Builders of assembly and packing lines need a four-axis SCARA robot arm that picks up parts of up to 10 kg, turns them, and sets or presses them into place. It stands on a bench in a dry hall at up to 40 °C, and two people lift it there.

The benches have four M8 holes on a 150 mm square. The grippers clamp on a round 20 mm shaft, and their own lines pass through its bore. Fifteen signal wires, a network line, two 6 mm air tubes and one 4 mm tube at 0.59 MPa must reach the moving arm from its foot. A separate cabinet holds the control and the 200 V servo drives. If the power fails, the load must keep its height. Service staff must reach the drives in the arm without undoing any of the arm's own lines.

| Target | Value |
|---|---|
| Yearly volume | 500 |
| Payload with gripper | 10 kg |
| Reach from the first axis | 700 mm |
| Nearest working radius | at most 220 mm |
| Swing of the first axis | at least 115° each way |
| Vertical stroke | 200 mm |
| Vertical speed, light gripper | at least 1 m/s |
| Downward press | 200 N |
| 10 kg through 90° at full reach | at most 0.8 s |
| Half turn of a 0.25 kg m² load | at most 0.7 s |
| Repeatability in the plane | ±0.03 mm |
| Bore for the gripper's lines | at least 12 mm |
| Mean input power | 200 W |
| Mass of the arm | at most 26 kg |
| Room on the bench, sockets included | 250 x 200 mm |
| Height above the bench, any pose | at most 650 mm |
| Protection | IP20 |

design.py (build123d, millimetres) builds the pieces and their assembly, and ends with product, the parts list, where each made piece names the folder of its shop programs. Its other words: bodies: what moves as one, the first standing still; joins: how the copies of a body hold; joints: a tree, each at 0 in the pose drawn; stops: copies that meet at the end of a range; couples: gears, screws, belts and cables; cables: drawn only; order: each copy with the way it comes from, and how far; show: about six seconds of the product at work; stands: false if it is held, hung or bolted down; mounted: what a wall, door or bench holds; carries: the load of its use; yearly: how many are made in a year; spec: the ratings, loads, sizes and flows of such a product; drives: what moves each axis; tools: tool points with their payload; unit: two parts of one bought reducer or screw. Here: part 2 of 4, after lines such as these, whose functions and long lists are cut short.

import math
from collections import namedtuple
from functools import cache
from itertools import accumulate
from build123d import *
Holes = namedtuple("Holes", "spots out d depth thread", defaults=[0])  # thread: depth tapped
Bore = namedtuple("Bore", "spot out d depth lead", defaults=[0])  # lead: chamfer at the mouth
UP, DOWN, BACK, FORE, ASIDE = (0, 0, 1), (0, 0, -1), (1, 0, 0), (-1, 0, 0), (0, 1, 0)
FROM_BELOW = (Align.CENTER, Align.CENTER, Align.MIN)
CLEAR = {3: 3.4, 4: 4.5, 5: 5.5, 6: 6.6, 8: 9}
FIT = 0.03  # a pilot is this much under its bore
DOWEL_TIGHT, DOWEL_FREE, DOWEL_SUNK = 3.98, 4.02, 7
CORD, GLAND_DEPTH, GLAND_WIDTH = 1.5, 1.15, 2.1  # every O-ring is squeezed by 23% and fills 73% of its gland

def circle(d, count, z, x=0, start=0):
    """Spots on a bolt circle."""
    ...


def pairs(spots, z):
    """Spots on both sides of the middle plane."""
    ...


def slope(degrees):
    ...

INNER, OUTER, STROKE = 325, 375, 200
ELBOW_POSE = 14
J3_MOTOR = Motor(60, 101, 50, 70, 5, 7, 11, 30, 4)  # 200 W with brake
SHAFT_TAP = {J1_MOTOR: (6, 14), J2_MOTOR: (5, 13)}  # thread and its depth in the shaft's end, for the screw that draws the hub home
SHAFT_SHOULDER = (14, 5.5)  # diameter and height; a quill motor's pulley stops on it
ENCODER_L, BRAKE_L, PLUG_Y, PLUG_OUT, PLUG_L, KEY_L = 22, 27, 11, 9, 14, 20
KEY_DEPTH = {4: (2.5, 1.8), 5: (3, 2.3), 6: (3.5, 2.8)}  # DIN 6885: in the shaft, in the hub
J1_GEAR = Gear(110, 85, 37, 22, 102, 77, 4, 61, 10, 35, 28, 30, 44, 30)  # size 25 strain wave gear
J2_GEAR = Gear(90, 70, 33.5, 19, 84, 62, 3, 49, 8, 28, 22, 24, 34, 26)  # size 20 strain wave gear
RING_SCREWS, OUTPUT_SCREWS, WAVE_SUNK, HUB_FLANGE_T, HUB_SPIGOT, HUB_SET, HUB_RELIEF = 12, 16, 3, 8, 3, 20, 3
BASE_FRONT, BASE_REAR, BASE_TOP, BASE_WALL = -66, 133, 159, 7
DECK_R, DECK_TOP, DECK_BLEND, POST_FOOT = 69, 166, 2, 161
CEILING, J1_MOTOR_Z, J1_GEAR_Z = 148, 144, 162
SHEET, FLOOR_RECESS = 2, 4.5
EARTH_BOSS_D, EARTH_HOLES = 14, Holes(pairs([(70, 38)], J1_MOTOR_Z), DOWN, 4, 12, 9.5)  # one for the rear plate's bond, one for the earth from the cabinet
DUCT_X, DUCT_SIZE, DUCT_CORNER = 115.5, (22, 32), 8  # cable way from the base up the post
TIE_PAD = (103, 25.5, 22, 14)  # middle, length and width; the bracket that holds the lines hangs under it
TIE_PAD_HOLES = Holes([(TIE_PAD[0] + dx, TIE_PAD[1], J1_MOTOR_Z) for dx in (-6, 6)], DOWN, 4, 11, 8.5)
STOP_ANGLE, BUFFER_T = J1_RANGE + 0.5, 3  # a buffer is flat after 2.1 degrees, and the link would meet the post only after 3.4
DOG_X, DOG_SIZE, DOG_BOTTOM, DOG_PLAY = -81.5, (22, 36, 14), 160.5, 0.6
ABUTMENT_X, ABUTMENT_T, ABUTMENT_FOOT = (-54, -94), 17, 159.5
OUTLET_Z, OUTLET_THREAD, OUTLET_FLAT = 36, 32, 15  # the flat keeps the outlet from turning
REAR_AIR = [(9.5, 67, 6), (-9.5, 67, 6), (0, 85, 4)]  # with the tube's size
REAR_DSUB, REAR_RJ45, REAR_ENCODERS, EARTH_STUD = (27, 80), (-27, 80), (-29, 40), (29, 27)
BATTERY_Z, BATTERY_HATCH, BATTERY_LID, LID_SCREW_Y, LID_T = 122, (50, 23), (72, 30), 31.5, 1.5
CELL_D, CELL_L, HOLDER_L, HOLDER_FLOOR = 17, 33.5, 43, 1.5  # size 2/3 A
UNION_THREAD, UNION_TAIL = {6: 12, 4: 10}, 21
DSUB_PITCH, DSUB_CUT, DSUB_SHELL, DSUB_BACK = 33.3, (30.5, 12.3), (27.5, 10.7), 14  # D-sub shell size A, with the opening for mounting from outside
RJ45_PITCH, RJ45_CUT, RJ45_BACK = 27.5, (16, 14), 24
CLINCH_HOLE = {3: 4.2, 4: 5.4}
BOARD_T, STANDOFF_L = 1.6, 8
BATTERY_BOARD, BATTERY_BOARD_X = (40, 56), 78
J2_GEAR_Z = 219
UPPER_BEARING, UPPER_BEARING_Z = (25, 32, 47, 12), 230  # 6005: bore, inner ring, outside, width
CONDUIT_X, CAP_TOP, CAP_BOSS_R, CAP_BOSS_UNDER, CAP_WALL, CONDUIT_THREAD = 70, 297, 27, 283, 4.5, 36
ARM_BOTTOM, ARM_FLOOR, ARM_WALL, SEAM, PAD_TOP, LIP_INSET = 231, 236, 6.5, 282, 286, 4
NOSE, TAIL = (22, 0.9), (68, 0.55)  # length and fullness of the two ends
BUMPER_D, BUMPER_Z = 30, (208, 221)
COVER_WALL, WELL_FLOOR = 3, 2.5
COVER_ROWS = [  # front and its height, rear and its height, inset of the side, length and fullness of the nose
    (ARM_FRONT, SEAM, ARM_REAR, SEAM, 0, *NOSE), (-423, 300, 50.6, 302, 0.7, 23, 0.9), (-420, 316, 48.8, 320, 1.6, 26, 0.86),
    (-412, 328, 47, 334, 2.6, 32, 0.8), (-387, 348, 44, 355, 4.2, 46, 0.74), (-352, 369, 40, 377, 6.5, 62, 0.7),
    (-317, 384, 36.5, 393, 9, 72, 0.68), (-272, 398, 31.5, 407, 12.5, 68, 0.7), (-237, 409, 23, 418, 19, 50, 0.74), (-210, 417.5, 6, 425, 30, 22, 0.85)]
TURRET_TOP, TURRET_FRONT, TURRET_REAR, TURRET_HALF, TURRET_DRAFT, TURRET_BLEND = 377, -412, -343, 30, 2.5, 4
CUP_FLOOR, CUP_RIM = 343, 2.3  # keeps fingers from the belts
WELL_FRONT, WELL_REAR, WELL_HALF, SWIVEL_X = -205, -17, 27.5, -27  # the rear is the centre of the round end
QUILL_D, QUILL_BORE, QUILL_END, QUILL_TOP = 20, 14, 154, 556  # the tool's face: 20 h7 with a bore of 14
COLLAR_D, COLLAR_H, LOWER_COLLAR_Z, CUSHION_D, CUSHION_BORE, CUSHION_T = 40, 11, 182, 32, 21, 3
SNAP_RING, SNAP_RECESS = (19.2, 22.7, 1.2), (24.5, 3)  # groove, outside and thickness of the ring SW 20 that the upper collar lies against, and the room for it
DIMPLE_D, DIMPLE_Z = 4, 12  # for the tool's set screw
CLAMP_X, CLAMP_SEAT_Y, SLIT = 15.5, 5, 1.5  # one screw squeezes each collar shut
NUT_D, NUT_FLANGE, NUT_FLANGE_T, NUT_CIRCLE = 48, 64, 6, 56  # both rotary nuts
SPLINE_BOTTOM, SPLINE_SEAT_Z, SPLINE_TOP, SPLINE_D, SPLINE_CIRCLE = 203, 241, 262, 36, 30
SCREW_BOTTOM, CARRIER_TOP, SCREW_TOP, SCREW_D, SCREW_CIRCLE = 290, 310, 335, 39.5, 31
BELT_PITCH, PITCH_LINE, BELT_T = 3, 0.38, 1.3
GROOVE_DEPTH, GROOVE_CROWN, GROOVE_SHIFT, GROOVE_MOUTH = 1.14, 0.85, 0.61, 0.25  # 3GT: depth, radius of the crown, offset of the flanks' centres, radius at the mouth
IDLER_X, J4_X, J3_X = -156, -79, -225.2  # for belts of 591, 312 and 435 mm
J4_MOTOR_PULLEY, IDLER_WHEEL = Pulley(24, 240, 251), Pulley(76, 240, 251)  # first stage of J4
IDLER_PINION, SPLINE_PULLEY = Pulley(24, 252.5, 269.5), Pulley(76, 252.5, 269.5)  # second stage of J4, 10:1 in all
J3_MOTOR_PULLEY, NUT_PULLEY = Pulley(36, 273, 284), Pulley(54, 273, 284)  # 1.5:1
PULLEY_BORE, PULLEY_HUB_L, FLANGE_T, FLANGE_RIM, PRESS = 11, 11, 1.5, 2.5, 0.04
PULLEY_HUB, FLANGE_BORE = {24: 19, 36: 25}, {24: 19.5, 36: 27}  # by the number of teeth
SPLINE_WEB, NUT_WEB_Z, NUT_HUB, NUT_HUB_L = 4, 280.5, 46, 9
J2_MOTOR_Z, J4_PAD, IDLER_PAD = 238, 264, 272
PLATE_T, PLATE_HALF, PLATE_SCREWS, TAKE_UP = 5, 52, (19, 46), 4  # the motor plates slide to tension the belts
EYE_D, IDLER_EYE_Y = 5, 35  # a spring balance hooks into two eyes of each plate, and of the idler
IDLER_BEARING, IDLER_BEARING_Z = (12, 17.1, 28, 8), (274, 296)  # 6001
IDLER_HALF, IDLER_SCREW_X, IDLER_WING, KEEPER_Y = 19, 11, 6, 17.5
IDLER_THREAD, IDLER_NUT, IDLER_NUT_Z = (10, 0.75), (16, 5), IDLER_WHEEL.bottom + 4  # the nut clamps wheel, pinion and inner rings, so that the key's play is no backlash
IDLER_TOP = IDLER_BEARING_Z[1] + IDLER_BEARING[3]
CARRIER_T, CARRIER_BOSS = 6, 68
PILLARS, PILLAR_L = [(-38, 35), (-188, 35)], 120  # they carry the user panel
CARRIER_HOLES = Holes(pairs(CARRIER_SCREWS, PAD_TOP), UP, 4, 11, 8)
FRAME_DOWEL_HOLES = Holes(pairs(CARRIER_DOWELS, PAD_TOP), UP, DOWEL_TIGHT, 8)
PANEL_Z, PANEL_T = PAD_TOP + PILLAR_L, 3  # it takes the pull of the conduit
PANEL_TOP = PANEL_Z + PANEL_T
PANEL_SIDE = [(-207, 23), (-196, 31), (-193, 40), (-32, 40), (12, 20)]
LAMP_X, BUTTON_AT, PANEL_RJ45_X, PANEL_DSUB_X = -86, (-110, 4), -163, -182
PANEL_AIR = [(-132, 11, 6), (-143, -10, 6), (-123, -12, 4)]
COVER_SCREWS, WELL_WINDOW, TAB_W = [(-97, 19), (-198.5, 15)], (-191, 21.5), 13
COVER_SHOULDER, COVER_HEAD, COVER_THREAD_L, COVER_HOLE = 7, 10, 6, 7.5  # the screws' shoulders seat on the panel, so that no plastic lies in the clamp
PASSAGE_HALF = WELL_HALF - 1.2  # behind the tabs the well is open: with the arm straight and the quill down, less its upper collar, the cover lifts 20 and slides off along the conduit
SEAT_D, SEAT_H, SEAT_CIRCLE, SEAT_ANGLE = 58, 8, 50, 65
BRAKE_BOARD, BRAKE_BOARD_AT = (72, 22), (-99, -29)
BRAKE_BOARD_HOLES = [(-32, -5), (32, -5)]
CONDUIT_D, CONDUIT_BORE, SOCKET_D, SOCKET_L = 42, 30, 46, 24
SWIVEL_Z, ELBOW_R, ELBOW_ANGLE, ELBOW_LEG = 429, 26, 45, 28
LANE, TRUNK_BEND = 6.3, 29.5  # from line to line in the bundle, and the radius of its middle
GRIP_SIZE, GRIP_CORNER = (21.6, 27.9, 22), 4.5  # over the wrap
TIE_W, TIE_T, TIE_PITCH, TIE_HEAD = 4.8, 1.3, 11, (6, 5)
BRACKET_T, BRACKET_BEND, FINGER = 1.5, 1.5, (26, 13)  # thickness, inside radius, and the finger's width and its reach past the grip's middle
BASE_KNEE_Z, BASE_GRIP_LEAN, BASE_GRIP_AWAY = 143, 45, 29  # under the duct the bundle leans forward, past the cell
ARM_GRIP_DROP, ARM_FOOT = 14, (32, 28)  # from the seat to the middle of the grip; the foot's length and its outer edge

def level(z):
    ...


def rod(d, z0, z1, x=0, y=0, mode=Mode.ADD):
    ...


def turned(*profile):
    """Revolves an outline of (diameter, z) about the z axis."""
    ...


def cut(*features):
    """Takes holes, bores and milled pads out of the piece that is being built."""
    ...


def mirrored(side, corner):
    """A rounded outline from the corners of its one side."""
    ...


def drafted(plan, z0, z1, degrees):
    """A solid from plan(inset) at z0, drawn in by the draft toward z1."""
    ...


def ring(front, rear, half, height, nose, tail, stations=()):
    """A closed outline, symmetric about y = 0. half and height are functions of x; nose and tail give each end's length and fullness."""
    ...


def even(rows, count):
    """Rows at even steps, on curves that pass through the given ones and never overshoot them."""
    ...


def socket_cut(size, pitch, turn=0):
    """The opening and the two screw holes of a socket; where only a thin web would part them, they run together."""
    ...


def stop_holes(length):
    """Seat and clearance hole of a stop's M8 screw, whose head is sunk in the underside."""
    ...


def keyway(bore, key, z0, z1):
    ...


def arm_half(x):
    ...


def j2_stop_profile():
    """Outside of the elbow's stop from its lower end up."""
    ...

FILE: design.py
def make_j2_stop():
    outside = j2_stop_profile()
    with BuildPart() as stop:
        turned((0, 0), *outside, (0, outside[-1][1]))
        cut(*stop_holes(outside[-1][1]))
    return stop.part


def cover_body(wall):
    """The cover's outer body, or with wall the room in it."""
    rows, rings = even(COVER_ROWS, 40), []
    for k, (front, z0, rear, z1, inset, nose, full) in enumerate(rows):
        a, b = rows[max(k - 1, 0)], rows[min(k + 1, len(rows) - 1)]
        ahead, behind, beside = (Vector(b[i] - a[i], b[j] - a[j]).normalized() * wall for i, j in ((0, 1), (2, 3), (4, 3)))
        front, z0, rear, z1, inset = front + ahead.Y, z0 - ahead.X, rear - behind.Y, z1 + behind.X, inset + beside.Y
        if k in (0, len(rows) - 1):
            z0, z1 = (z - wall * (1 if k else 0.3) for z in (rows[k][1], rows[k][3]))
        height = lambda x: z0 + (z1 - z0) * (x - front) / (rear - front)
        rings.append(ring(front, rear, lambda x: arm_half(x) - inset, height, (nose - 0.6 * ahead.Y, full), (TAIL[0] - inset, TAIL[1])))
    return Solid.make_loft(rings)


def turret_plan(inset):
    front, rear, half = TURRET_FRONT + inset, TURRET_REAR - inset, TURRET_HALF - inset
    with BuildSketch() as plan:
        Polygon((front, 7 - half), (rear, -half - 2), (rear, half + 2), (front, half - 7), align=None)
        fillet(plan.vertices().group_by(Axis.X)[-1], 26 - inset)
        fillet(plan.vertices().group_by(Axis.X)[0], 14 - inset)
    return plan.sketch


def turret(wall, above=0):
    """The chimney round the quill, or with wall the room in it; above lets it run on past its top."""
    return drafted(lambda inset: turret_plan(inset + wall + above * slope(TURRET_DRAFT)), TURRET_TOP + above, 308, -TURRET_DRAFT)


def cup(wall):
    """The hollow in the chimney that the upper collar sinks into, or with wall the boss round it."""
    hollow = drafted(lambda inset: turret_plan(inset + CUP_RIM - wall), TURRET_TOP, CUP_FLOOR - wall, 0.7)
    return hollow.fillet(1.2 + wall, hollow.edges().group_by(Axis.Z)[0])


def well(wall):
    """The recess over the user panel, or with wall the boss round it."""
    def plan(inset):
        grow = wall - inset
        with BuildSketch() as sketch:
            with Locations((WELL_REAR, 0)):
                Rectangle(WELL_REAR - WELL_FRONT + grow, 2 * (WELL_HALF + grow), align=(Align.MAX, Align.CENTER))
                Circle(WELL_HALF + grow)
            fillet(sketch.vertices().group_by(Axis.X)[0], 6 + grow)
        return sketch.sketch
    recess = drafted(plan, PANEL_TOP + (0 if wall else WELL_FLOOR), PANEL_TOP + 25, -2)
    return recess.fillet(0.8 + wall, recess.edges().group_by(Axis.Z)[0])


@cache
def cover_outside():
    (front, half), tab, neck = WELL_WINDOW, COVER_SCREWS[0][0], COVER_SCREWS[0][1] - TAB_W / 2
    with BuildPart() as outside:
        add(cover_body(0))
        add(turret(0, 3 * TURRET_BLEND))
        fillet(outside.edges(Select.NEW), TURRET_BLEND)
        extrude(level(TURRET_TOP) * turret_plan(-1.5 * TURRET_BLEND), amount=3 * TURRET_BLEND, dir=UP, mode=Mode.SUBTRACT)
        add([well(0), cup(0)], mode=Mode.SUBTRACT)
        rod(COLLAR_D + 4, CUP_FLOOR - WELL_FLOOR, CUP_FLOOR, -OUTER, mode=Mode.SUBTRACT)
        with BuildSketch(level(PANEL_TOP)):
            add(mirrored([(front, half), (tab - TAB_W / 2, half), (tab - TAB_W / 2, neck), (tab + TAB_W / 2, neck), (tab + TAB_W / 2, PASSAGE_HALF), (WELL_REAR + 3, PASSAGE_HALF)], 3))
            with Locations((WELL_REAR, 0)):
                Circle(PASSAGE_HALF)
            with Locations(*[spot[:2] for spot in pairs(COVER_SCREWS, 0)]):
                Circle(COVER_HOLE / 2)
        extrude(amount=WELL_FLOOR, mode=Mode.SUBTRACT)
    return outside.part


@cache
def cover_room():
    with BuildPart() as room:
        add(cover_body(COVER_WALL))
        add(turret(COVER_WALL))
        add([well(WELL_FLOOR), cup(WELL_FLOOR)], mode=Mode.SUBTRACT)
    return room.part


def make_cover():
    with BuildPart() as cover:
        add(cover_outside())
        add(cover_room(), mode=Mode.SUBTRACT)
    return cover.part


SEAT_HOLES = Holes(pairs([circle(SEAT_CIRCLE, 1, 0, start=a)[0][:2] for a in (SEAT_ANGLE, 180 - SEAT_ANGLE)], 0), UP, CLEAR[3], SEAT_H)
SEAT_STUDS = [(SWIVEL_X + x, y) for x, y, _ in SEAT_HOLES.spots]
BRAKE_STANDOFFS = [(BRAKE_BOARD_AT[0] - x, BRAKE_BOARD_AT[1] + y) for x, y in BRAKE_BOARD_HOLES]


def make_user_panel():
    with BuildPart() as panel:
        with BuildSketch():
            add(mirrored(PANEL_SIDE, 4))
            for x, opening in ((PANEL_DSUB_X, socket_cut(DSUB_CUT, DSUB_PITCH, 90)), (PANEL_RJ45_X, socket_cut(RJ45_CUT, RJ45_PITCH, 90))):
                with Locations((x, 0)):
                    add(opening, mode=Mode.SUBTRACT)
            for x, y, d in [(SWIVEL_X, 0, CONDUIT_THREAD + 0.5), (LAMP_X, 0, 16.4), (*BUTTON_AT, 12.4), *[(x, y, UNION_THREAD[tube] + 0.4) for x, y, tube in PANEL_AIR],
                            *pairs(PILLARS, CLEAR[4]), *pairs(COVER_SCREWS, CLINCH_HOLE[4]), *[(x, y, CLINCH_HOLE[3]) for x, y in BRAKE_STANDOFFS], *[(x, y, 3) for x, y in SEAT_STUDS]]:
                with Locations((x, y)):
                    Circle(d / 2, mode=Mode.SUBTRACT)
        extrude(amount=PANEL_T, dir=UP)
    return panel.part


def make_conduit_seat():
    """Hangs under the panel, and is threaded through for the swivel."""
    with BuildPart() as seat:
        rod(SEAT_D, -SEAT_H, 0)
        rod(CONDUIT_THREAD, -SEAT_H, 0, mode=Mode.SUBTRACT)
        cut(SEAT_HOLES)
    return seat.part


BEND_OUT = BRACKET_BEND + BRACKET_T
FOOT_Y = GRIP_SIZE[1] / 2 + BEND_OUT  # where a bracket's foot leaves its bend
BASE_GRIP_AT = Pos(DUCT_X, 0, BASE_KNEE_Z) * Rot(0, BASE_GRIP_LEAN, 0) * Pos(0, 0, -BASE_GRIP_AWAY)


def bracket_faces(length, edge, holes, screw, middle, lean):
    """Foot (x, y) and blade (x, z) of a tie bracket. z = 0 is the face that it is screwed to; the grip's middle lies in the blade's plane at middle."""
    with BuildSketch() as foot:
        with Locations((0, FOOT_Y)):
            Rectangle(length, edge - FOOT_Y, align=(Align.CENTER, Align.MIN))
        fillet(foot.vertices().group_by(Axis.Y)[-1], 3)
        with Locations(*holes):
            Circle(CLEAR[screw] / 2, mode=Mode.SUBTRACT)
    finger, half, root = Pos(middle) * Rot(0, 0, -lean), FINGER[0] / 2, (TIE_PITCH + TIE_W) / 2 + 1.3
    corners = [tuple((finger * Pos(x, y)).position)[:2] for x, y in ((-half, root), (-half, -FINGER[1]), (half, -FINGER[1]), (half, root))]
    with BuildSketch() as blade:
        Polygon((length / 2, -BEND_OUT), (-length / 2, -BEND_OUT), *corners, align=None)
        fillet(blade.vertices().sort_by_distance((finger * Pos(0, -FINGER[1])).position)[:2], 2)
        with Locations(finger):
            with GridLocations(GRIP_SIZE[0] + 3, TIE_PITCH, 2, 2):
                Rectangle(3, TIE_W + 0.6, mode=Mode.SUBTRACT)
    return foot.sketch, blade.sketch


def base_bracket_faces():
    x, y, length, width = TIE_PAD
    middle = BASE_GRIP_AT.position
    return bracket_faces(length, y + width / 2, [(a - x, b) for a, b, _ in TIE_PAD_HOLES.spots], 4, (middle.X - x, middle.Z - J1_MOTOR_Z), BASE_GRIP_LEAN)


def arm_bracket_faces():
    return bracket_faces(*ARM_FOOT, [(x, y) for x, y, _ in SEAT_HOLES.spots if y > 0], 3, (0, -ARM_GRIP_DROP), 0)


def tie_bracket(foot, blade):
    length = foot.bounding_box().size.X
    with BuildPart() as bracket:
        extrude(foot, amount=BRACKET_T, dir=DOWN)
        with BuildSketch(Plane.YZ):
            with Locations((FOOT_Y, -BEND_OUT)):
                Circle(BEND_OUT)
                Circle(BRACKET_BEND, mode=Mode.SUBTRACT)
                Rectangle(BEND_OUT, BEND_OUT, align=(Align.MAX, Align.MIN), mode=Mode.INTERSECT)
        extrude(amount=length / 2, both=True)
        extrude(Plane.XZ.offset(BEND_OUT - FOOT_Y) * blade, amount=BRACKET_T, dir=(0, 1, 0))
    return bracket.part


def make_base_bracket():
    return tie_bracket(*base_bracket_faces())


def make_arm_bracket():
    return tie_bracket(*arm_bracket_faces())


def tension_slots(dx):
    with BuildSketch() as slots:
        with GridLocations(2 * dx, 2 * PLATE_SCREWS[1], 2, 2):
            SlotCenterToCenter(TAKE_UP, CLEAR[4])
    return slots.sketch


PLATE_SEAT = Bore((0, 0, PLATE_T), UP, J3_MOTOR.pilot, PLATE_T, 0.5)
PLATE_TAPS = Holes(circle(J3_MOTOR.circle, 4, PLATE_T, start=45), UP, 5, PLATE_T, PLATE_T)


def plate_blank():
    with BuildSketch() as blank:
        add(mirrored([(-30.5, 36), (-25.5, PLATE_HALF), (25.5, PLATE_HALF), (30.5, 36)], 5))
        add(tension_slots(PLATE_SCREWS[0]), mode=Mode.SUBTRACT)
        with GridLocations(0, 2 * PLATE_SCREWS[1], 1, 2):
            Circle(EYE_D / 2, mode=Mode.SUBTRACT)
    return blank.sketch


def make_motor_plate():
    with BuildPart() as plate:
        extrude(plate_blank(), amount=PLATE_T, dir=UP)
        cut(PLATE_SEAT, PLATE_TAPS)
    return plate.part


IDLER_H = IDLER_TOP - IDLER_PAD
IDLER_BORES = [Bore((0, 0, IDLER_H), UP, IDLER_BEARING[2], IDLER_TOP - IDLER_BEARING_Z[0], 0.4), Bore((0, 0, IDLER_BEARING_Z[0] - IDLER_PAD), UP, 24, IDLER_BEARING_Z[0] - IDLER_PAD)]
KEEPER_HOLES = Holes(pairs([(0, KEEPER_Y)], IDLER_H), UP, 4, 11, 8.5)
IDLER_EYES = Holes(pairs([(0, IDLER_EYE_Y)], IDLER_WING), UP, EYE_D, IDLER_WING)


def idler_plans():
    """Outlines of the housing's wings and of its boss."""
    with BuildSketch() as boss:
        SlotCenterToCenter(10, 2 * IDLER_HALF - 2, rotation=90)
    return mirrored([(-IDLER_HALF, PLATE_HALF), (IDLER_HALF, PLATE_HALF)], 7), boss.sketch


def make_idler_housing():
    wings, boss = idler_plans()
    with BuildPart() as housing:
        extrude(wings, amount=IDLER_WING, dir=UP)
        extrude(boss, amount=IDLER_H, dir=UP)
        extrude(tension_slots(IDLER_SCREW_X), amount=IDLER_WING, dir=UP, mode=Mode.SUBTRACT)
        cut(*IDLER_BORES, KEEPER_HOLES, IDLER_EYES)
    return housing.part


IDLER_KEY_Z = IDLER_NUT_Z + 2.5 + KEY_L / 2 - IDLER_TOP


def idler_shaft_profile():
    """Outside of the intermediate shaft from its lower end up; z = 0 is under its head."""
    nut, seat, step, d = IDLER_NUT_Z - IDLER_TOP, PULLEY_BORE - 0.02, IDLER_BEARING_Z[0] + 0.3 - IDLER_TOP, IDLER_THREAD[0]
    end = nut - IDLER_NUT[1] - 0.5
    return [(d - 1, end), (d, end + 0.5), (d, nut), (d - 1.2, nut), (d - 1.2, nut + 1.3), (seat - 0.6, nut + 1.3), (seat, nut + 1.6), (seat, step),
            (IDLER_BEARING[0] + 0.01, step + 0.5), (IDLER_BEARING[0] + 0.01, 0), (16, 0), (16, 3)]


def keyseat(shaft, key, z, length):
    with BuildSketch(Plane.YZ.offset(shaft / 2 - KEY_DEPTH[key][0])) as seat:
        with Locations((0, z)):
            SlotOverall(length, key, rotation=90)
    extrude(seat.sketch, amount=key, mode=Mode.SUBTRACT)


def make_idler_shaft():
    outside = idler_shaft_profile()
    with BuildPart() as shaft:
        turned((0, outside[0][1]), *outside, (0, outside[-1][1]))
        keyseat(PULLEY_BORE, 4, IDLER_KEY_Z, KEY_L)
    return shaft.part


INNER_SPACER, OUTER_SPACER = (IDLER_BEARING[0] + 0.2, 16), (24, IDLER_BEARING[2] - 0.1)  # bore and outside
SPACER_L = IDLER_BEARING_Z[1] - IDLER_BEARING_Z[0] - IDLER_BEARING[3]


def spacer(bore, outside):
    with BuildPart() as sleeve:
        rod(outside, 0, SPACER_L)
        rod(bore, 0, SPACER_L, mode=Mode.SUBTRACT)
    return sleeve.part


def make_inner_spacer():
    return spacer(*INNER_SPACER)


def make_outer_spacer():
    return spacer(*OUTER_SPACER)


def tip_d(pulley):
    return round(pulley.teeth * BELT_PITCH / math.pi - 2 * PITCH_LINE, 2)


def pulley_section(pulley):
    """The bar that a pulley is made from, with the 3GT groove."""
    tip, flank = tip_d(pulley) / 2, GROOVE_CROWN + math.hypot(GROOVE_SHIFT, GROOVE_DEPTH - GROOVE_CROWN)
    with BuildSketch() as groove:
        for y, mode in ((GROOVE_SHIFT, Mode.ADD), (-GROOVE_SHIFT, Mode.INTERSECT)):
            with Locations((tip, y)):
                Circle(flank, mode=mode)
        fillet(groove.vertices().sort_by(Axis.X)[0], GROOVE_CROWN)
    with BuildSketch() as sector:
        Circle(tip)
        Polygon((0, 0), *[(2 * tip, 2 * tip * slope(s * 180 / pulley.teeth)) for s in (-1, 1)], align=None, mode=Mode.INTERSECT)
        add(groove.sketch, mode=Mode.SUBTRACT)
        fillet(sector.vertices().group_by(Axis.X)[-1], GROOVE_MOUTH)
    arcs = sector.edges().filter_by(GeomType.CIRCLE)
    return Face(Wire([arc.rotate(Axis.Z, 360 * k / pulley.teeth) for k in range(pulley.teeth) for arc in arcs])).clean()


def teeth(pulley):
    """Leaves of the piece what lies within the pulley bar."""
    extrude(pulley_section(pulley), amount=2 * (pulley.top - pulley.bottom + PULLEY_HUB_L), both=True, mode=Mode.INTERSECT)


def small_pulley_profile(pulley, hub, hub_l):
    """Outside of a flanged pulley from the end without hub on; the teeth start at z = 0."""
    seat, width, tip = FLANGE_BORE[pulley.teeth] + PRESS, pulley.top - pulley.bottom, tip_d(pulley)
    step = [(seat - 0.6, width + FLANGE_T)] if hub < seat - 0.6 else []
    return [(seat - 0.6, -FLANGE_T), (seat, 0.3 - FLANGE_T), (seat, 0), (tip, 0), (tip, width), (seat, width), (seat, width + FLANGE_T - 0.3), *step,
            (hub, width + FLANGE_T), (hub, width + FLANGE_T + hub_l)]


def pulley_set_hole(pulley):
    hub = PULLEY_HUB[pulley.teeth]
    wall = (hub - PULLEY_BORE) / 2 + 1
    return Holes([(0, hub / 2, pulley.top - pulley.bottom + FLANGE_T + PULLEY_HUB_L / 2)], (0, 1, 0), 4, wall, wall)


def small_pulley(pulley, hub, hub_l):
    outside = small_pulley_profile(pulley, hub, hub_l)
    with BuildPart() as wheel:
        turned((PULLEY_BORE, outside[0][1]), *outside, (PULLEY_BORE, outside[-1][1]))
        teeth(pulley)
        keyway(PULLEY_BORE, 4, outside[0][1], outside[-1][1])
        if pulley != IDLER_PINION:
            cut(pulley_set_hole(pulley))
    return wheel.part


PINION_HUB = (16.5, IDLER_BEARING_Z[0] - IDLER_PINION.top - FLANGE_T)  # it bears on the inner ring


def make_j4_motor_pulley():
    return small_pulley(J4_MOTOR_PULLEY, PULLEY_HUB[J4_MOTOR_PULLEY.teeth], PULLEY_HUB_L)


def make_j3_motor_pulley():
    return small_pulley(J3_MOTOR_PULLEY, PULLEY_HUB[J3_MOTOR_PULLEY.teeth], PULLEY_HUB_L)


def make_idler_pinion():
    return small_pulley(IDLER_PINION, *PINION_HUB)


def flange_profile(pulley):
    """Outside of a pulley's flange, from the face toward the belt on."""
    return [(tip_d(pulley), 0), (round(tip_d(pulley) + 2 * FLANGE_RIM), 0.5), (round(tip_d(pulley) + 2 * FLANGE_RIM), FLANGE_T)]


def pulley_flange(pulley):
    with BuildPart() as flange:
        turned((FLANGE_BORE[pulley.teeth], 0), *flange_profile(pulley), (FLANGE_BORE[pulley.teeth], FLANGE_T))
    return flange.part


def make_small_flange():
    return pulley_flange(J4_MOTOR_PULLEY)


def make_large_flange():
    return pulley_flange(J3_MOTOR_PULLEY)


WHEEL_W = IDLER_WHEEL.top - IDLER_WHEEL.bottom
WHEEL_RECESS = Bore((0, 0, 0), DOWN, 25, IDLER_NUT_Z - IDLER_WHEEL.bottom)  # room for the nut and its socket
WHEEL_HOLES = Holes(circle(43, 6, WHEEL_W, start=30), UP, 14, WHEEL_W)  # lightening holes


def make_idler_wheel():
    with BuildPart() as wheel:
        extrude(pulley_section(IDLER_WHEEL), amount=WHEEL_W, dir=UP)
        cut(Bore((0, 0, WHEEL_W), UP, PULLEY_BORE, WHEEL_W), WHEEL_RECESS, WHEEL_HOLES)
        keyway(PULLEY_BORE, 4, 0, WHEEL_W)
    return wheel.part


def nut_pulley_bores(pulley):
    """Inside of a pulley on one of the quill's nuts, as (diameter, z) from below up, and its screw holes."""
    width, free = pulley.top - pulley.bottom, QUILL_D + 2
    if pulley == SPLINE_PULLEY:
        seat = SPLINE_TOP - pulley.bottom
        inside = [(58, 0), (58, seat - 3), (SPLINE_D + 0.8, seat - 3), (SPLINE_D, seat - 2.6), (SPLINE_D, seat), (free, seat), (free, seat + SPLINE_WEB), (58, seat + SPLINE_WEB), (58, width)]
        return inside, Holes(circle(SPLINE_CIRCLE, 4, seat + SPLINE_WEB, start=45), UP, CLEAR[4], SPLINE_WEB)
    seat, web = SCREW_BOTTOM - pulley.bottom, NUT_WEB_Z - pulley.bottom
    inside = [(39, 0), (39, web), (free, web), (free, seat), (SCREW_D, seat), (SCREW_D, width + NUT_HUB_L - 0.3), (SCREW_D + 0.6, width + NUT_HUB_L)]
    return inside, Holes(circle(SCREW_CIRCLE, 4, web, start=45), DOWN, CLEAR[4], seat - web)


def nut_pulley(pulley):
    (inside, holes), width = nut_pulley_bores(pulley), pulley.top - pulley.bottom
    with BuildPart() as wheel:
        hub = [(NUT_HUB, width), (NUT_HUB, width + NUT_HUB_L)] if pulley == NUT_PULLEY else []
        turned((tip_d(pulley), 0), (tip_d(pulley), width), *hub, *inside[::-1])
        teeth(pulley)
        cut(holes)
    return wheel.part


def make_spline_pulley():
    return nut_pulley(SPLINE_PULLEY)


def make_screw_pulley():
    return nut_pulley(NUT_PULLEY)


CARRIER_H = CARRIER_TOP - PAD_TOP
CARRIER_SIDE = [(-41, 29.5), (-10, 41), (36, 47.3), (54, 48)]
CARRIER_SEAT = Bore((0, 0, CARRIER_H), UP, NUT_D, CARRIER_H, 0.5)
CARRIER_TAPS = Holes(circle(NUT_CIRCLE, 6, CARRIER_H), UP, 4, 10, 7.5)
CARRIER_CLEAR = Holes([(x + OUTER, y, CARRIER_T) for x, y, _ in CARRIER_HOLES.spots], UP, CLEAR[4], CARRIER_T)
CARRIER_DOWEL_HOLES = Holes([(x + OUTER, y, CARRIER_T) for x, y, _ in FRAME_DOWEL_HOLES.spots], UP, DOWEL_FREE, CARRIER_T)


def make_nut_carrier():
    with BuildPart() as carrier:
        extrude(mirrored(CARRIER_SIDE, 5), amount=CARRIER_T, dir=UP)
        rod(CARRIER_BOSS, 0, CARRIER_H)
        cut(CARRIER_SEAT, CARRIER_TAPS, CARRIER_CLEAR, CARRIER_DOWEL_HOLES)
    return carrier.part


CLAMP_HOLES = [Holes([(CLAMP_X, -COLLAR_D / 2, COLLAR_H / 2)], (0, -1, 0), 8, COLLAR_D / 2 - CLAMP_SEAT_Y), Holes([(CLAMP_X, -CLAMP_SEAT_Y, COLLAR_H / 2)], (0, -1, 0), CLEAR[4], CLAMP_SEAT_Y),
               Holes([(CLAMP_X, 0, COLLAR_H / 2)], (0, -1, 0), 4, 15, 15)]

def make_collar():
    with BuildPart() as collar:
        rod(COLLAR_D, 0, COLLAR_H)
        chamfer(collar.edges().filter_by(GeomType.CIRCLE), 0.8)
        cut(Bore((0, 0, 0), DOWN, QUILL_D, COLLAR_H, 0.4), Bore((0, 0, COLLAR_H), UP, *SNAP_RECESS), *CLAMP_HOLES)
        Box(COLLAR_D, SLIT, COLLAR_H, align=(Align.MIN, Align.CENTER, Align.MIN), mode=Mode.SUBTRACT)
    return collar.part


def make_cushion():
    with BuildPart() as cushion:
        rod(CUSHION_D, 0, CUSHION_T)
        rod(CUSHION_BORE, 0, CUSHION_T, mode=Mode.SUBTRACT)
    return cushion.part


# Bought parts


def hexagon(across, z0, z1, mode=Mode.ADD):
    with BuildSketch(level(z0)) as flats:
        RegularPolygon(across / 2, 6, major_radius=False)
    extrude(flats.sketch, amount=z1 - z0, mode=mode)


def block(length, width, z0, z1, x=0, y=0, mode=Mode.ADD):
    with Locations((x, y, z0)):
        Box(length, width, z1 - z0, align=FROM_BELOW, mode=mode)


CAP_HEAD = {3: (5.5, 2.5), 4: (7, 3), 5: (8.5, 4), 6: (10, 5), 8: (13, 6)}
BUTTON_HEAD = {3: (5.7, 1.65, 2), 4: (7.6, 2.2, 2.5)}
WASHER_T = 0.8


@cache
def make_cap_screw(d, length):
    head, key = CAP_HEAD[d]
    with BuildPart() as screw:
        turned((0, -length), (0.8 * d, -length), (d, 0.1 * d - length), (d, 0), (head, 0), (head, 0.9 * d), (head - 0.2 * d, d), (0, d))
        hexagon(key, 0.45 * d, d, Mode.SUBTRACT)
    return screw.part


@cache
def make_washer_screw(length):
    """An M4 cap screw with a captive washer, whose face is at z = 0."""
    with BuildPart() as screw:
        with Locations((0, 0, WASHER_T)):
            add(make_cap_screw(4, length))
        rod(9, 0, WASHER_T)
    return screw.part


@cache
def make_button_screw(d, length):
    head, high, key = BUTTON_HEAD[d]
    with BuildPart() as screw:
        turned((0, -length), (0.8 * d, -length), (d, 0.1 * d - length), (d, 0), (head, 0), (head, 0.15 * high), (0.9 * head, 0.4 * high), (1.25 * key, high), (0, high))
        hexagon(key, 0.3 * high, high, Mode.SUBTRACT)
    return screw.part


@cache
def make_shoulder_screw():
    """An M4 screw with a button head; the face of its shoulder is at z = 0."""
    _, high, key = BUTTON_HEAD[4]
    top = WELL_FLOOR + high
    with BuildPart() as screw:
        turned((0, -COVER_THREAD_L), (3.2, -COVER_THREAD_L), (4, 0.4 - COVER_THREAD_L), (4, 0), (COVER_SHOULDER, 0), (COVER_SHOULDER, WELL_FLOOR),
               (COVER_HEAD, WELL_FLOOR), (COVER_HEAD, WELL_FLOOR + 0.5), (0.75 * COVER_HEAD, top - 0.7), (1.5 * key, top), (0, top))
        hexagon(key, WELL_FLOOR, top, Mode.SUBTRACT)
    return screw.part


@cache
def make_set_screw(d, length):
    with BuildPart() as screw:
        turned((0, -length), (0.78 * d, -length), (d, 0.12 * d - length), (d, 0), (0, 0))
        hexagon(d / 2, -0.39 * length, 0, Mode.SUBTRACT)
    return screw.part


@cache
def make_ring(bore, outside, thick):
    with BuildPart() as washer:
        rod(outside, 0, thick)
        rod(bore, 0, thick, mode=Mode.SUBTRACT)
    return washer.part


def make_upper_inner_ring():
    # The row of balls is drawn as a ridge on this ring
    bore, ring, _, width = UPPER_BEARING
    with BuildPart() as inner:
        turned((bore, 0), (ring, 0), (ring, 4), (ring + 2, 6), (ring, 8), (ring, width), (bore, width))
    return inner.part


def make_upper_outer_ring():
    _, ring, outside, width = UPPER_BEARING
    with BuildPart() as outer:
        turned((ring + 0.1, 0), (outside, 0), (outside, width), (ring + 0.1, width), (ring + 0.1, 8), (ring + 2.1, 6), (ring + 0.1, 4))
    return outer.part


@cache
def make_nut(d, across, thick):
    with BuildPart() as nut:
        hexagon(across, 0, thick)
        rod(d, 0, thick, mode=Mode.SUBTRACT)
    return nut.part


def make_earth_nut():
    """An M4 nut with a captive spring washer, whose face is at z = 0."""
    with BuildPart() as nut:
        add(make_ring(4.3, 9, WASHER_T))
        with Locations((0, 0, WASHER_T)):
            add(make_nut(4, 7, 3.2))
    return nut.part


@cache
def make_clinch_nut(d):
    body, high = {3: (6.3, 1.5), 4: (7.9, 2)}[d]
    with BuildPart() as nut:
        turned((d, -0.9), (CLINCH_HOLE[d], -0.9), (CLINCH_HOLE[d], 0), (body, 0), (body, high), (d, high))
    return nut.part


def make_dowel():
    with BuildPart() as pin:
        rod(4, 0, 12)
        chamfer(pin.edges().filter_by(GeomType.CIRCLE), 0.4)
    return pin.part


@cache
def make_stud(d, length):
    with BuildPart() as stud:
        rod(d, 0, length)
    return stud.part


def make_ring_terminal():
    with BuildPart() as terminal:
        rod(8, 0, 0.8)
        block(4, 9, 0, 0.8, y=6)
        block(4, 5, 0, 4, y=9)
        rod(4.3, 0, 0.8, mode=Mode.SUBTRACT)
    return terminal.part


@cache
def make_key(size, length):
    """Lies along z; its underside is at x = 0."""
    with BuildPart() as key:
        with BuildSketch(Plane.YZ):
            SlotOverall(length, size, rotation=90)
        extrude(amount=size)
        chamfer(key.faces().sort_by(Axis.X)[-1].edges(), 0.25)
    return key.part


def make_circlip():
    with BuildPart() as clip:
        rod(29.5, 0, 1.2, x=-0.5)
        block(5, 11, 0, 1.2, x=14)
        rod(23.9, 0, 1.2, mode=Mode.SUBTRACT)
        block(10, 2, 0, 1.2, x=14, mode=Mode.SUBTRACT)
        for y in (-3.3, 3.3):
            rod(2, 0, 1.2, 14.3, y, Mode.SUBTRACT)
    return clip.part


def make_snap_ring():
    with BuildPart() as snap:
        add(make_ring(*SNAP_RING))
        block(10, 2, 0, SNAP_RING[2], x=10, mode=Mode.SUBTRACT)
    return snap.part


@cache
def make_o_ring(bore):
    with BuildPart() as seal:
        Torus((bore + CORD) / 2, CORD / 2)
    return seal.part


def motor_section(m):
    """Square, with its corners relieved for the flange screws."""
    notch = m.circle / 2 * math.sqrt(0.5) - CAP_HEAD[m.screw][0] / 2 - 1
    with BuildSketch() as section:
        Rectangle(m.size, 2 * notch)
        Rectangle(2 * notch, m.size)
        fillet(section.vertices(), 3)
    return section.sketch


def stator_l(m):
    return m.length - ENCODER_L - (BRAKE_L if m == J3_MOTOR else 0)


def plug_spot(m, encoder):
    """The middle of the motor's power or encoder plug."""
    return Vector((m.size + PLUG_OUT) / 2, -PLUG_Y if encoder else PLUG_Y, -m.length + ENCODER_L / 2 if encoder else PLUG_L / 2 + 2 - stator_l(m))


def make_motor(m):
    rear, plug = -stator_l(m), plug_spot(m, False)
    with BuildPart() as stator:
        with BuildSketch(level(-m.flange)):
            Rectangle(m.size, m.size)
            Circle(m.circle / 2 + m.screw, mode=Mode.INTERSECT)
        extrude(amount=m.flange)
        extrude(level(rear) * motor_section(m), amount=-rear - m.flange, dir=UP)
        turned((0, 0), (m.pilot - FIT, 0), (m.pilot - FIT, 2.5), (m.pilot - 1, 3), (0, 3))
        block(PLUG_OUT, 12, plug.Z - PLUG_L / 2, plug.Z + PLUG_L / 2, plug.X, plug.Y)
        rod(m.shaft + 0.06, rear, 3, mode=Mode.SUBTRACT)
        rod(m.size / 2 + 1, rear + 8, -14, mode=Mode.SUBTRACT)
        rod(m.shaft + 11, -2, 3, mode=Mode.SUBTRACT)
        cut(Holes(circle(m.circle, 4, 0, start=45), UP, CLEAR[m.screw], m.flange))
    return stator.part


def shaft_tap(m):
    d, depth = SHAFT_TAP[m]
    return Holes([(0, 0, m.reach)], UP, d, depth, depth)


def make_rotor(m):
    # The bought motor's bearings and windings are not drawn
    with BuildPart() as rotor:
        turned((0, 6 - m.length), (m.shaft, 6 - m.length), (m.shaft, m.reach - 0.5), (m.shaft - 1, m.reach), (0, m.reach))
        rod(m.size / 2, 8.2 - stator_l(m), -14.2)
        rod(36, 10 - m.length, 11 - m.length)  # code disc
        if m == J3_MOTOR:
            rod(42, -stator_l(m) - 9, -stator_l(m) - 6)  # brake disc
            rod(SHAFT_SHOULDER[0], -1.8, SHAFT_SHOULDER[1])
        else:
            cut(shaft_tap(m))
        keyseat(m.shaft, m.key, m.reach - 3 - KEY_L / 2, KEY_L)
    return rotor.part


def make_encoder(m):
    plug = plug_spot(m, True)
    with BuildPart() as encoder:
        extrude(level(-m.length) * motor_section(m), amount=ENCODER_L, dir=UP)
        chamfer(encoder.edges().group_by(Axis.Z)[0], 1.5)
        block(PLUG_OUT, 12, plug.Z - PLUG_L / 2, plug.Z + PLUG_L / 2, plug.X, plug.Y)
        rod(44, 3 - m.length, 13 - m.length, mode=Mode.SUBTRACT)
        rod(m.shaft + 1, 3 - m.length, ENCODER_L - m.length, mode=Mode.SUBTRACT)
    return encoder.part


def make_brake():
    m, front = J3_MOTOR, -stator_l(J3_MOTOR)
    with BuildPart() as brake:
        extrude(level(front - BRAKE_L) * motor_section(m), amount=BRAKE_L, dir=UP)
        rod(44, front - 9.15, front - 5.85, mode=Mode.SUBTRACT)
        rod(m.shaft + 1, front - BRAKE_L, front, mode=Mode.SUBTRACT)
    return brake.part


def make_lip_seal(m):
    d = m.shaft
    with BuildPart() as seal:
        turned((d, 3.5), (d + 2, 0), (d + 11, 0), (d + 11, 5), (d + 8, 5), (d + 8, 1.5), (d + 3.5, 1.5), (d + 2, 4.5), (d, 4.5))
    return seal.part


def seal_bores(gear):
    """O-rings in the fixed face and in the output face of a gear."""
    return gear.pilot + 3, gear.wave + 4


def seal_groove(bore, z0, z1):
    with BuildSketch(level(z0)) as groove:
        Circle((bore + CORD + GLAND_WIDTH) / 2)
        Circle((bore + CORD - GLAND_WIDTH) / 2, mode=Mode.SUBTRACT)
    extrude(groove.sketch, amount=z1 - z0, mode=Mode.SUBTRACT)


def make_flexspline(gear):
    """The hat with the outer ring of the crossed roller bearing; z = 0 is the fixed face."""
    race, cup = gear.pilot + 0.04, gear.wave + 0.1
    with BuildPart() as hat:
        turned((cup, 0), (gear.outside - 1, 0), (gear.outside - FIT, 0.5), (gear.outside - FIT, gear.ring), (race, gear.ring), (race, 15), (race + 6, 12), (race, 9), (race, 3),
               (cup + 1.2, 3), (cup + 1.2, gear.length - 2), (cup, gear.length - 2))
        seal_groove(seal_bores(gear)[0], 0, GLAND_DEPTH)
        cut(Holes(circle(gear.ring_circle, RING_SCREWS, gear.ring), UP, gear.screw + 0.5, gear.ring))
    return hat.part


def output_holes(gear):
    return Holes(circle(gear.inner_circle, OUTPUT_SCREWS, gear.length), UP, gear.screw, 3 * gear.screw, 3 * gear.screw)


def make_circular_spline(gear):
    d = gear.pilot - FIT
    with BuildPart() as spline:
        turned((gear.wave + 1.5, 3.5), (d, 3.5), (d, 9), (d + 6, 12), (d, 15), (d, gear.length - 0.5), (d - 1, gear.length), (gear.wave + 1.5, gear.length))
        seal_groove(seal_bores(gear)[1], gear.length - GLAND_DEPTH, gear.length)
        cut(output_holes(gear))
    return spline.part


def wave_z(gear):
    return gear.length - WAVE_SUNK - gear.wave_t


def wave_holes(gear):
    web = gear.wave_t - gear.screw - 0.5
    return Holes(circle(gear.hub_circle, 4, wave_z(gear) + web, start=45), UP, CLEAR[gear.screw], web)


def make_wave_generator(gear):
    z, holes = wave_z(gear), wave_holes(gear)
    recess = gear.hub_circle + CAP_HEAD[gear.screw][0] + 2
    with BuildPart() as wave:
        turned((gear.hub_pilot, z), (gear.wave, z), (gear.wave, z + gear.wave_t), (recess, z + gear.wave_t), (recess, z + holes.depth), (gear.hub_pilot, z + holes.depth))
        cut(holes)
    return wave.part


def make_j1_buffer():
    """Stands on z = 0, with its middle at the origin."""
    with BuildPart() as buffer:
        Box(DOG_SIZE[0], BUFFER_T, DECK_TOP - ABUTMENT_FOOT, align=FROM_BELOW)
    return buffer.part


GROOVES = circle(QUILL_D + 1.2, 3, 0, start=35)  # of the spline; the bought shaft's helical groove is not drawn


def make_quill():
    length = QUILL_TOP - QUILL_END
    with BuildPart() as quill:
        turned((QUILL_BORE, 0), (QUILL_D - 1.2, 0), (QUILL_D, 0.6), (QUILL_D, length - 0.4), (QUILL_D - 0.8, length), (QUILL_BORE, length))
        for x, y, _ in GROOVES:
            rod(3.2, 0, length, x, y, Mode.SUBTRACT)
        block(12, 2, 10, 20, y=QUILL_D / 2, mode=Mode.SUBTRACT)  # flat for the tool's clamp
        with Locations(Plane((-QUILL_D / 2, 0, DIMPLE_Z), z_dir=BACK)):
            Cone(DIMPLE_D / 2, 0, DIMPLE_D / 2, align=FROM_BELOW, mode=Mode.SUBTRACT)
        with Locations((0, 0, length - SNAP_RECESS[1])):
            add(make_ring(SNAP_RING[0], QUILL_D + 1, SNAP_RING[2] + 0.1), mode=Mode.SUBTRACT)
    return quill.part


def nut_ring(z0, z1, seat, inner):
    """The flanged outer ring of a rotary nut, with its two raceways."""
    d = NUT_D - FIT
    with BuildPart() as outer:
        turned((d - 1, z0), (d, z0 + 0.5), (d, seat), (NUT_FLANGE, seat), (NUT_FLANGE, seat + NUT_FLANGE_T), *([(d, seat + NUT_FLANGE_T), (d, z1)] if z1 > seat + NUT_FLANGE_T else []),
               (inner + 0.06, z1), (inner + 0.06, z1 - 4), (inner + 3.06, z1 - 5.5), (inner + 3.06, z0 + 5.5), (inner + 0.06, z0 + 4), (inner + 0.06, z0))
        cut(Holes(circle(NUT_CIRCLE, 6, seat + NUT_FLANGE_T), UP, CLEAR[4], NUT_FLANGE_T))
    return outer.part


def nut_sleeve(z0, z1, ring_z0, ring_z1, d):
    d -= 0.02
    turned((QUILL_D + 0.06, z0), (d, z0), (d, ring_z0 + 4.05), (d + 3, ring_z0 + 5.55), (d + 3, ring_z1 - 5.55), (d, ring_z1 - 4.05), (d, z1), (QUILL_D + 0.06, z1))


SPLINE_RING, SCREW_RING = (SPLINE_BOTTOM, SPLINE_SEAT_Z + NUT_FLANGE_T), (SCREW_BOTTOM + 8, SCREW_TOP)
SPLINE_NUT_HOLES = Holes(circle(SPLINE_CIRCLE, 4, SPLINE_TOP, start=45), UP, 4, 8, 8)
SCREW_NUT_HOLES = Holes(circle(SCREW_CIRCLE, 4, SCREW_BOTTOM, start=45), DOWN, 4, 8, 8)


def make_spline_ring():
    return nut_ring(*SPLINE_RING, SPLINE_SEAT_Z, SPLINE_D)


def make_screw_ring():
    return nut_ring(*SCREW_RING, CARRIER_TOP, SCREW_D)


def make_spline_nut():
    with BuildPart() as nut:
        nut_sleeve(SPLINE_BOTTOM, SPLINE_TOP, *SPLINE_RING, SPLINE_D)
        for x, y, _ in GROOVES:  # the rows of balls
            rod(3.14, SPLINE_BOTTOM + 3, SPLINE_TOP - 10, x, y)
        cut(SPLINE_NUT_HOLES)
    return nut.part


def make_screw_nut():
    with BuildPart() as nut:
        nut_sleeve(SCREW_BOTTOM, SCREW_TOP, *SCREW_RING, SCREW_D)
        cut(SCREW_NUT_HOLES)
    return nut.part


def make_belt(small, large, apart, width):
    """The small pulley is at the origin, the large one toward -x."""
    # Drawn without its teeth
    with BuildPart() as belt:
        for grow, mode in ((BELT_T, Mode.ADD), (0, Mode.SUBTRACT)):
            r0, r1 = tip_d(small) / 2 + grow, tip_d(large) / 2 + grow
            lean = (r1 - r0) / apart
            rise = math.sqrt(1 - lean * lean)
            a, b = (r0 * lean, r0 * rise), (r1 * lean - apart, r1 * rise)
            with BuildSketch():
                with BuildLine():
                    ThreePointArc((a[0], -a[1]), (r0, 0), a)
                    Line(a, b)
                    ThreePointArc(b, (-apart - r1, 0), (b[0], -b[1]))
                    Line((b[0], -b[1]), (a[0], -a[1]))
                make_face()
            extrude(amount=width, dir=UP, mode=mode)
    return belt.part


def make_pillar():
    with BuildPart() as pillar:
        hexagon(8, 0, PILLAR_L)
        rod(4, -8, 0)
        rod(4, PILLAR_L - 10, PILLAR_L, mode=Mode.SUBTRACT)
    return pillar.part


@cache
def make_air_union(tube):
    thread = UNION_THREAD[tube]
    with BuildPart() as union:
        turned((tube + 0.1, -UNION_TAIL), (thread - 2, -UNION_TAIL), (thread - 2, -14), (thread, -14), (thread, 13), (thread - 4, 13), (thread - 4, 15), (thread, 15), (thread, 17), (tube + 0.1, 17))
        hexagon(thread + 2, 0, 5)
        rod(tube + 0.1, 0, 5, mode=Mode.SUBTRACT)
    return union.part


def socket_holes(pitch):
    return Holes([(s * pitch / 2, 0, 0) for s in (1, -1)], UP, 3, 4, 4)


def make_dsub(rows, pitch, gap):
    """A feed-through with so many contacts in each row. It mounts from outside: z = 0 is the outer face of the panel."""
    with BuildPart() as socket:
        block(39.2, 12.5, 0, 1)
        block(*DSUB_SHELL, -DSUB_BACK, 0)
        extrude(mirrored([(-3.9, 11.6), (3.9, 12.4)], 2).rotate(Axis.Z, 90), amount=7, dir=UP)
        for k, count in enumerate(rows):
            with Locations((0, gap * ((len(rows) - 1) / 2 - k), 2)):
                with GridLocations(pitch, 0, count, 1):
                    Cylinder(0.2 * pitch, 5, align=FROM_BELOW, mode=Mode.SUBTRACT)
        cut(Holes([(s * DSUB_PITCH / 2, 0, 1) for s in (1, -1)], UP, 3.1, 1))
    return socket.part


def make_jack_post():
    """The plug's screws go into it."""
    with BuildPart() as post:
        hexagon(5, 0, 5.5)
        rod(3, -8, 0)
        rod(3, 1.5, 5.5, mode=Mode.SUBTRACT)
    return post.part


def make_rj45():
    with BuildPart() as socket:
        block(35, 10, -4, 0)
        block(19, 17, -RJ45_BACK, 0)
        block(14.6, 12.6, 0, SHEET)
        block(11.8, 7, -12, SHEET, y=1.5, mode=Mode.SUBTRACT)
        block(6, 6, -8, SHEET, y=-2, mode=Mode.SUBTRACT)
        cut(socket_holes(RJ45_PITCH))
    return socket.part


OUTLET_BACK, OUTLET_NECK, LAMP_TAIL, BUTTON_TAIL = 17, 26, 16, 18


def make_outlet():
    """Goes in from inside with its leads on: z = 0 is the inner face of the plate."""
    with BuildPart() as outlet:
        turned((0, -OUTLET_BACK), (30, -OUTLET_BACK), (30, -3), (38, -3), (38, 0), (OUTLET_THREAD, 0), (OUTLET_THREAD, OUTLET_NECK), (OUTLET_THREAD - 3, OUTLET_NECK + 2),
               (26, OUTLET_NECK + 2), (26, 15), (0, 15))
        block(OUTLET_THREAD, 2, 0, OUTLET_NECK + 2, y=OUTLET_FLAT + 1, mode=Mode.SUBTRACT)
        for x, y, _ in [(0, 0, 0), *circle(10.6, 6, 0), *circle(21, 12, 0, start=15)]:
            rod(1.6, 15, 23, x, y)
    return outlet.part


def make_lamp():
    with BuildPart() as lamp:
        turned((0, -LAMP_TAIL), (12, -LAMP_TAIL), (12, -10), (16, -10), (16, 0), (20, 0), (20, 18), (16, 18), (16, 23), (0, 23))
    return lamp.part


def make_lamp_dome():
    with BuildPart() as dome:
        rod(19.6, 18, 32)
        fillet(dome.edges().group_by(Axis.Z)[-1], 9)
        rod(16, 18, 24, mode=Mode.SUBTRACT)
    return dome.part


def make_button():
    with BuildPart() as button:
        turned((0, -BUTTON_TAIL), (10, -BUTTON_TAIL), (10, -10), (12, -10), (12, 0), (15, 0), (15, 4), (13, 6), (9, 6), (9, 9), (0, 9))
    return button.part


def make_cell():
    with BuildPart() as cell:
        rod(CELL_D, -CELL_L / 2, CELL_L / 2)
        fillet(cell.edges().filter_by(GeomType.CIRCLE), 0.8)
    return cell.part


CELL_MIDDLE = HOLDER_FLOOR + CELL_D / 2


def make_cell_holder():
    """Its pad lies at x = 0 and the cell's axis runs along z, between the contacts in its two ends."""
    with BuildPart() as holder:
        rod(CELL_D + 2.4, -6, 6, CELL_MIDDLE)
        block(10, 22, -6, 6, CELL_MIDDLE + 7.4, mode=Mode.SUBTRACT)
        block(HOLDER_FLOOR + 1, 18, -HOLDER_L / 2, HOLDER_L / 2, (HOLDER_FLOOR + 1) / 2)
        for s in (1, -1):
            block(14, 14, *sorted((s * CELL_L / 2, s * HOLDER_L / 2)), 7)
        rod(CELL_D, -CELL_L / 2, CELL_L / 2, CELL_MIDDLE, mode=Mode.SUBTRACT)
    return holder.part


def socket_end(z):
    """Inside of a conduit fitting's mouth, from its rim down."""
    return [(CONDUIT_D + 0.2, z), (CONDUIT_D + 0.2, z - 14), (CONDUIT_BORE, z - 14)]


def swivel_spigot(z, high, grow=0):
    """The beaded spigot that a swivel turns on, from its foot up."""
    middle = z + high / 2
    return [(36 + grow, z + grow / 2), (36 + grow, middle - 1), (38 + grow, middle), (36 + grow, middle + 1), (36 + grow, z + high + grow / 2), (CONDUIT_BORE, z + high + grow / 2)]


STRAIGHT_SPIGOT = (4, 5)


def make_straight_fitting():
    with BuildPart() as fitting:
        turned((CONDUIT_BORE, -10), (CONDUIT_THREAD, -10), (CONDUIT_THREAD, 0), (SOCKET_D + 5, 0), (SOCKET_D + 5, 2), (SOCKET_D + 3, STRAIGHT_SPIGOT[0]), *swivel_spigot(*STRAIGHT_SPIGOT))
    return fitting.part


def make_straight_socket():
    spigot = swivel_spigot(*STRAIGHT_SPIGOT, 0.2)
    with BuildPart() as socket:
        turned((SOCKET_D + 3, spigot[0][1]), (SOCKET_D, 7), (SOCKET_D, SOCKET_L - 1.5), (SOCKET_D - 2, SOCKET_L), *socket_end(SOCKET_L), *spigot[::-1])
        for x, y, _ in circle(SOCKET_D + 1.6, 12, 0):  # grip flutes
            rod(3, 8, SOCKET_L - 4, x, y, Mode.SUBTRACT)
    return socket.part


SWIVEL_BASE_H, SWIVEL_SPIGOT_H, SWIVEL_FLATS = 12, 7, (41, 9)  # the flats take a spanner before the cover is on


def make_swivel_base():
    with BuildPart() as base:
        turned((CONDUIT_BORE, -9.5), (CONDUIT_THREAD, -9.5), (CONDUIT_THREAD, SWIVEL_FLATS[1]), (SOCKET_D, SWIVEL_FLATS[1]), (SOCKET_D, SWIVEL_BASE_H), *swivel_spigot(SWIVEL_BASE_H, SWIVEL_SPIGOT_H))
        hexagon(SWIVEL_FLATS[0], 0, SWIVEL_FLATS[1])
        rod(CONDUIT_BORE, 0, SWIVEL_FLATS[1], mode=Mode.SUBTRACT)
    return base.part


def make_swivel_elbow():
    rise, outside = SWIVEL_Z - PANEL_TOP, CONDUIT_D + 3
    with BuildPart() as mouth:
        turned((CONDUIT_BORE, 0), (SOCKET_D + 3, 0), (SOCKET_D + 3, 3.5), (SOCKET_D - 1, 3.5), (SOCKET_D - 1, 6), (SOCKET_D + 2, 6), (SOCKET_D + 2, 9), (SOCKET_D, 10),
               (SOCKET_D, ELBOW_LEG - 1.5), (SOCKET_D - 2, ELBOW_LEG), *socket_end(ELBOW_LEG))
    with BuildPart() as elbow:
        spigot = swivel_spigot(SWIVEL_BASE_H, SWIVEL_SPIGOT_H, 0.2)
        turned((outside, spigot[0][1]), (outside, rise), (CONDUIT_BORE, rise), *spigot[::-1])
        hinge = Axis((ELBOW_R, 0, rise), (0, 1, 0))
        with BuildSketch(level(rise)):
            Circle(outside / 2)
            Circle(CONDUIT_BORE / 2, mode=Mode.SUBTRACT)
        revolve(axis=hinge, revolution_arc=ELBOW_ANGLE)
        add(mouth.part.moved(Location((0, 0, rise))).rotate(hinge, ELBOW_ANGLE))
    return elbow.part


# The twelve lines that run from the base to the outer arm: diameter, row and column in the bundle
LINES = {"network": (5.5, 1, -1.5), "J2 encoder": (4.5, 1, -0.5), "J2 power": (5.5, 1, 0.5), "signals": (6, 1, 1.5),
         "air 2": (6, 0, -1.5), "air 3": (4, 0, -0.5), "J3 power": (5.5, 0, 0.5), "air 1": (6, 0, 1.5),
         "brake and lamp": (4, -1, -1.5), "J4 encoder": (4.5, -1, -0.5), "J3 encoder": (4.5, -1, 0.5), "J4 power": (5.5, -1, 1.5)}


def cable_grip(way):
    # Turns of tape between and round the lines, drawn as one solid
    with BuildPart() as grip:
        with BuildSketch():
            RectangleRounded(*GRIP_SIZE[:2], GRIP_CORNER)
            for d, row, column in LINES.values():
                with Locations((way * row * LANE, column * LANE)):
                    Circle(d / 2, mode=Mode.SUBTRACT)
        extrude(amount=GRIP_SIZE[2] / 2, both=True)
    return grip.part


def make_base_grip():
    return cable_grip(1)


def make_arm_grip():
    return cable_grip(-1)


def make_cable_tie():
    """As it lies round a grip and the finger beside it."""
    with BuildSketch() as held:
        with Locations((0, BRACKET_T / 2)):
            Rectangle(GRIP_SIZE[0], GRIP_SIZE[1] + BRACKET_T)
        fillet(held.vertices().group_by(Axis.Y)[0], GRIP_CORNER)
    with BuildPart() as tie:
        with BuildSketch():
            add(held.sketch)
            offset(amount=TIE_T)
            with Locations((0, -GRIP_SIZE[1] / 2)):
                Rectangle(*TIE_HEAD, align=(Align.CENTER, Align.MAX))
            add(held.sketch, mode=Mode.SUBTRACT)
        extrude(amount=TIE_W / 2, both=True)
    return tie.part


# Places

FLIP, SEAL_SUNK = Rot(180, 0, 0), GLAND_DEPTH - CORD / 2
ARM = Pos(-INNER, 0, 0) * Rot(0, 0, ELBOW_POSE)
QUILL, IDLER = ARM * Pos(-OUTER, 0, 0), ARM * Pos(IDLER_X, 0, 0)
REAR = Plane.YZ.offset(BASE_REAR).location
PANEL = ARM * Pos(0, 0, PANEL_Z)
SWIVEL = Pos((ARM * Pos(SWIVEL_X, 0, PANEL_TOP)).position)  # it points at the cap
CAP_SWIVEL = Pos(CONDUIT_X, 0, CAP_TOP)
J1_AT, J2_AT = Pos(0, 0, J1_MOTOR_Z), ARM * Pos(0, 0, J2_MOTOR_Z) * Rot(0, 180, 0)
J3_AT, J4_AT = ARM * Pos(J3_X, 0, PAD_TOP + PLATE_T) * FLIP, ARM * Pos(J4_X, 0, J4_PAD + PLATE_T) * Rot(0, 180, 0)
J1_GEAR_AT, J2_GEAR_AT = Pos(0, 0, J1_GEAR_Z), ARM * Pos(0, 0, J2_GEAR_Z) * Rot(0, 180, 0)
J1_HUB_AT, J2_HUB_AT = J1_GEAR_AT * Pos(0, 0, wave_z(J1_GEAR)), J2_GEAR_AT * Pos(0, 0, wave_z(J2_GEAR))
J3_PULLEY_AT = ARM * Pos(J3_X, 0, J3_MOTOR_PULLEY.top) * FLIP
J4_PULLEY_AT = ARM * Pos(J4_X, 0, J4_MOTOR_PULLEY.bottom) * Rot(0, 0, 180)
PINION_AT = IDLER * Pos(0, 0, IDLER_PINION.bottom)
COLLARS_AT = [QUILL * Pos(0, 0, z) * Rot(0, 0, -100) for z in (LOWER_COLLAR_Z, QUILL_TOP - COLLAR_H)]
BRAKE_BOARD_PLACE = PANEL * Pos(*BRAKE_BOARD_AT, PANEL_T - STANDOFF_L) * Rot(0, 180, 0)
BATTERY_BOARD_PLACE = Pos(BATTERY_BOARD_X, 0, FLOOR_RECESS - SHEET + STANDOFF_L)
HOLDER_AT = Pos(BASE_REAR + SHEET, 0, BATTERY_Z) * Rot(0, 0, 180) * Rot(90, 0, 0)
STUD_AT, EARTHS_AT = REAR * Pos(EARTH_STUD), [Pos(spot) * Rot(0, 0, 90) * FLIP for spot in EARTH_HOLES.spots]
SEAT_UNDER = PANEL * Pos(SWIVEL_X, 0, -SEAT_H)
ARM_GRIP_AT = SEAT_UNDER * Pos(0, 0, -ARM_GRIP_DROP)
DOG_AT, BUMPER_AT = Pos(DOG_X, 0, DOG_BOTTOM), ARM * Pos(IDLER_X, 0, BUMPER_Z[0])


def ports(rear, panel):
    """Places of the user's sockets and air unions on one face of the rear plate and of the user panel."""
    across = Rot(0, 0, 90)
    unions = {size: [sheet * Pos(a, b) for sheet, spots in ((rear, REAR_AIR), (panel, PANEL_AIR)) for a, b, tube in spots if tube == size] for size in UNION_THREAD}
    return {"signal": [rear * Pos(REAR_DSUB) * across, panel * Pos(PANEL_DSUB_X, 0) * across], "encoders": [rear * Pos(REAR_ENCODERS) * across],
            "network": [rear * Pos(REAR_RJ45) * across, panel * Pos(PANEL_RJ45_X, 0) * across], **unions}


INSIDE, OUTSIDE = ports(REAR, PANEL), ports(REAR * Pos(0, 0, SHEET), PANEL * Pos(0, 0, PANEL_T))


def at(holes, lift=0, frame=Location()):
    """Places for the screws of these holes, their heads lift above the mouths."""
    return [frame * Plane(Vector(spot) + Vector(holes.out) * lift, z_dir=holes.out).location for spot in holes.spots]


def seal_at(step):
    return Pos(Vector(step.spot) - Vector(step.out) * SEAL_SUNK)


def key_at(motor_at, m):
    return motor_at * Pos(m.shaft / 2 - KEY_DEPTH[m.key][0], 0, m.reach - 3 - KEY_L / 2)


def set_screw_at(holes, frame, shaft, length):
    """Its tip bears on the shaft."""
    return at(holes, shaft / 2 + length - holes.spots[0][1], frame)[0]


def flanges_at(pulley_at, pulley):
    return [pulley_at * FLIP, pulley_at * Pos(0, 0, pulley.top - pulley.bottom)]


def motor_screws_at(motor_at, m):
    return at(Holes(circle(m.circle, 4, -m.flange, start=45), DOWN, m.screw, 0), 0, motor_at)


def belt_at(x, pulley, turn=0):
    return ARM * Pos(x, 0, pulley.bottom + 1) * Rot(0, 0, turn)


if __name__ == "__main__":
    dowel, dsub, rj45, collar, motor_plate, pillar = make_dowel(), make_dsub((8, 7), 2.74, 2.84), make_rj45(), make_collar(), make_motor_plate(), make_pillar()
    small_flange, large_flange, j1_buffer, cable_tie = make_small_flange(), make_large_flange(), make_j1_buffer(), make_cable_tie()
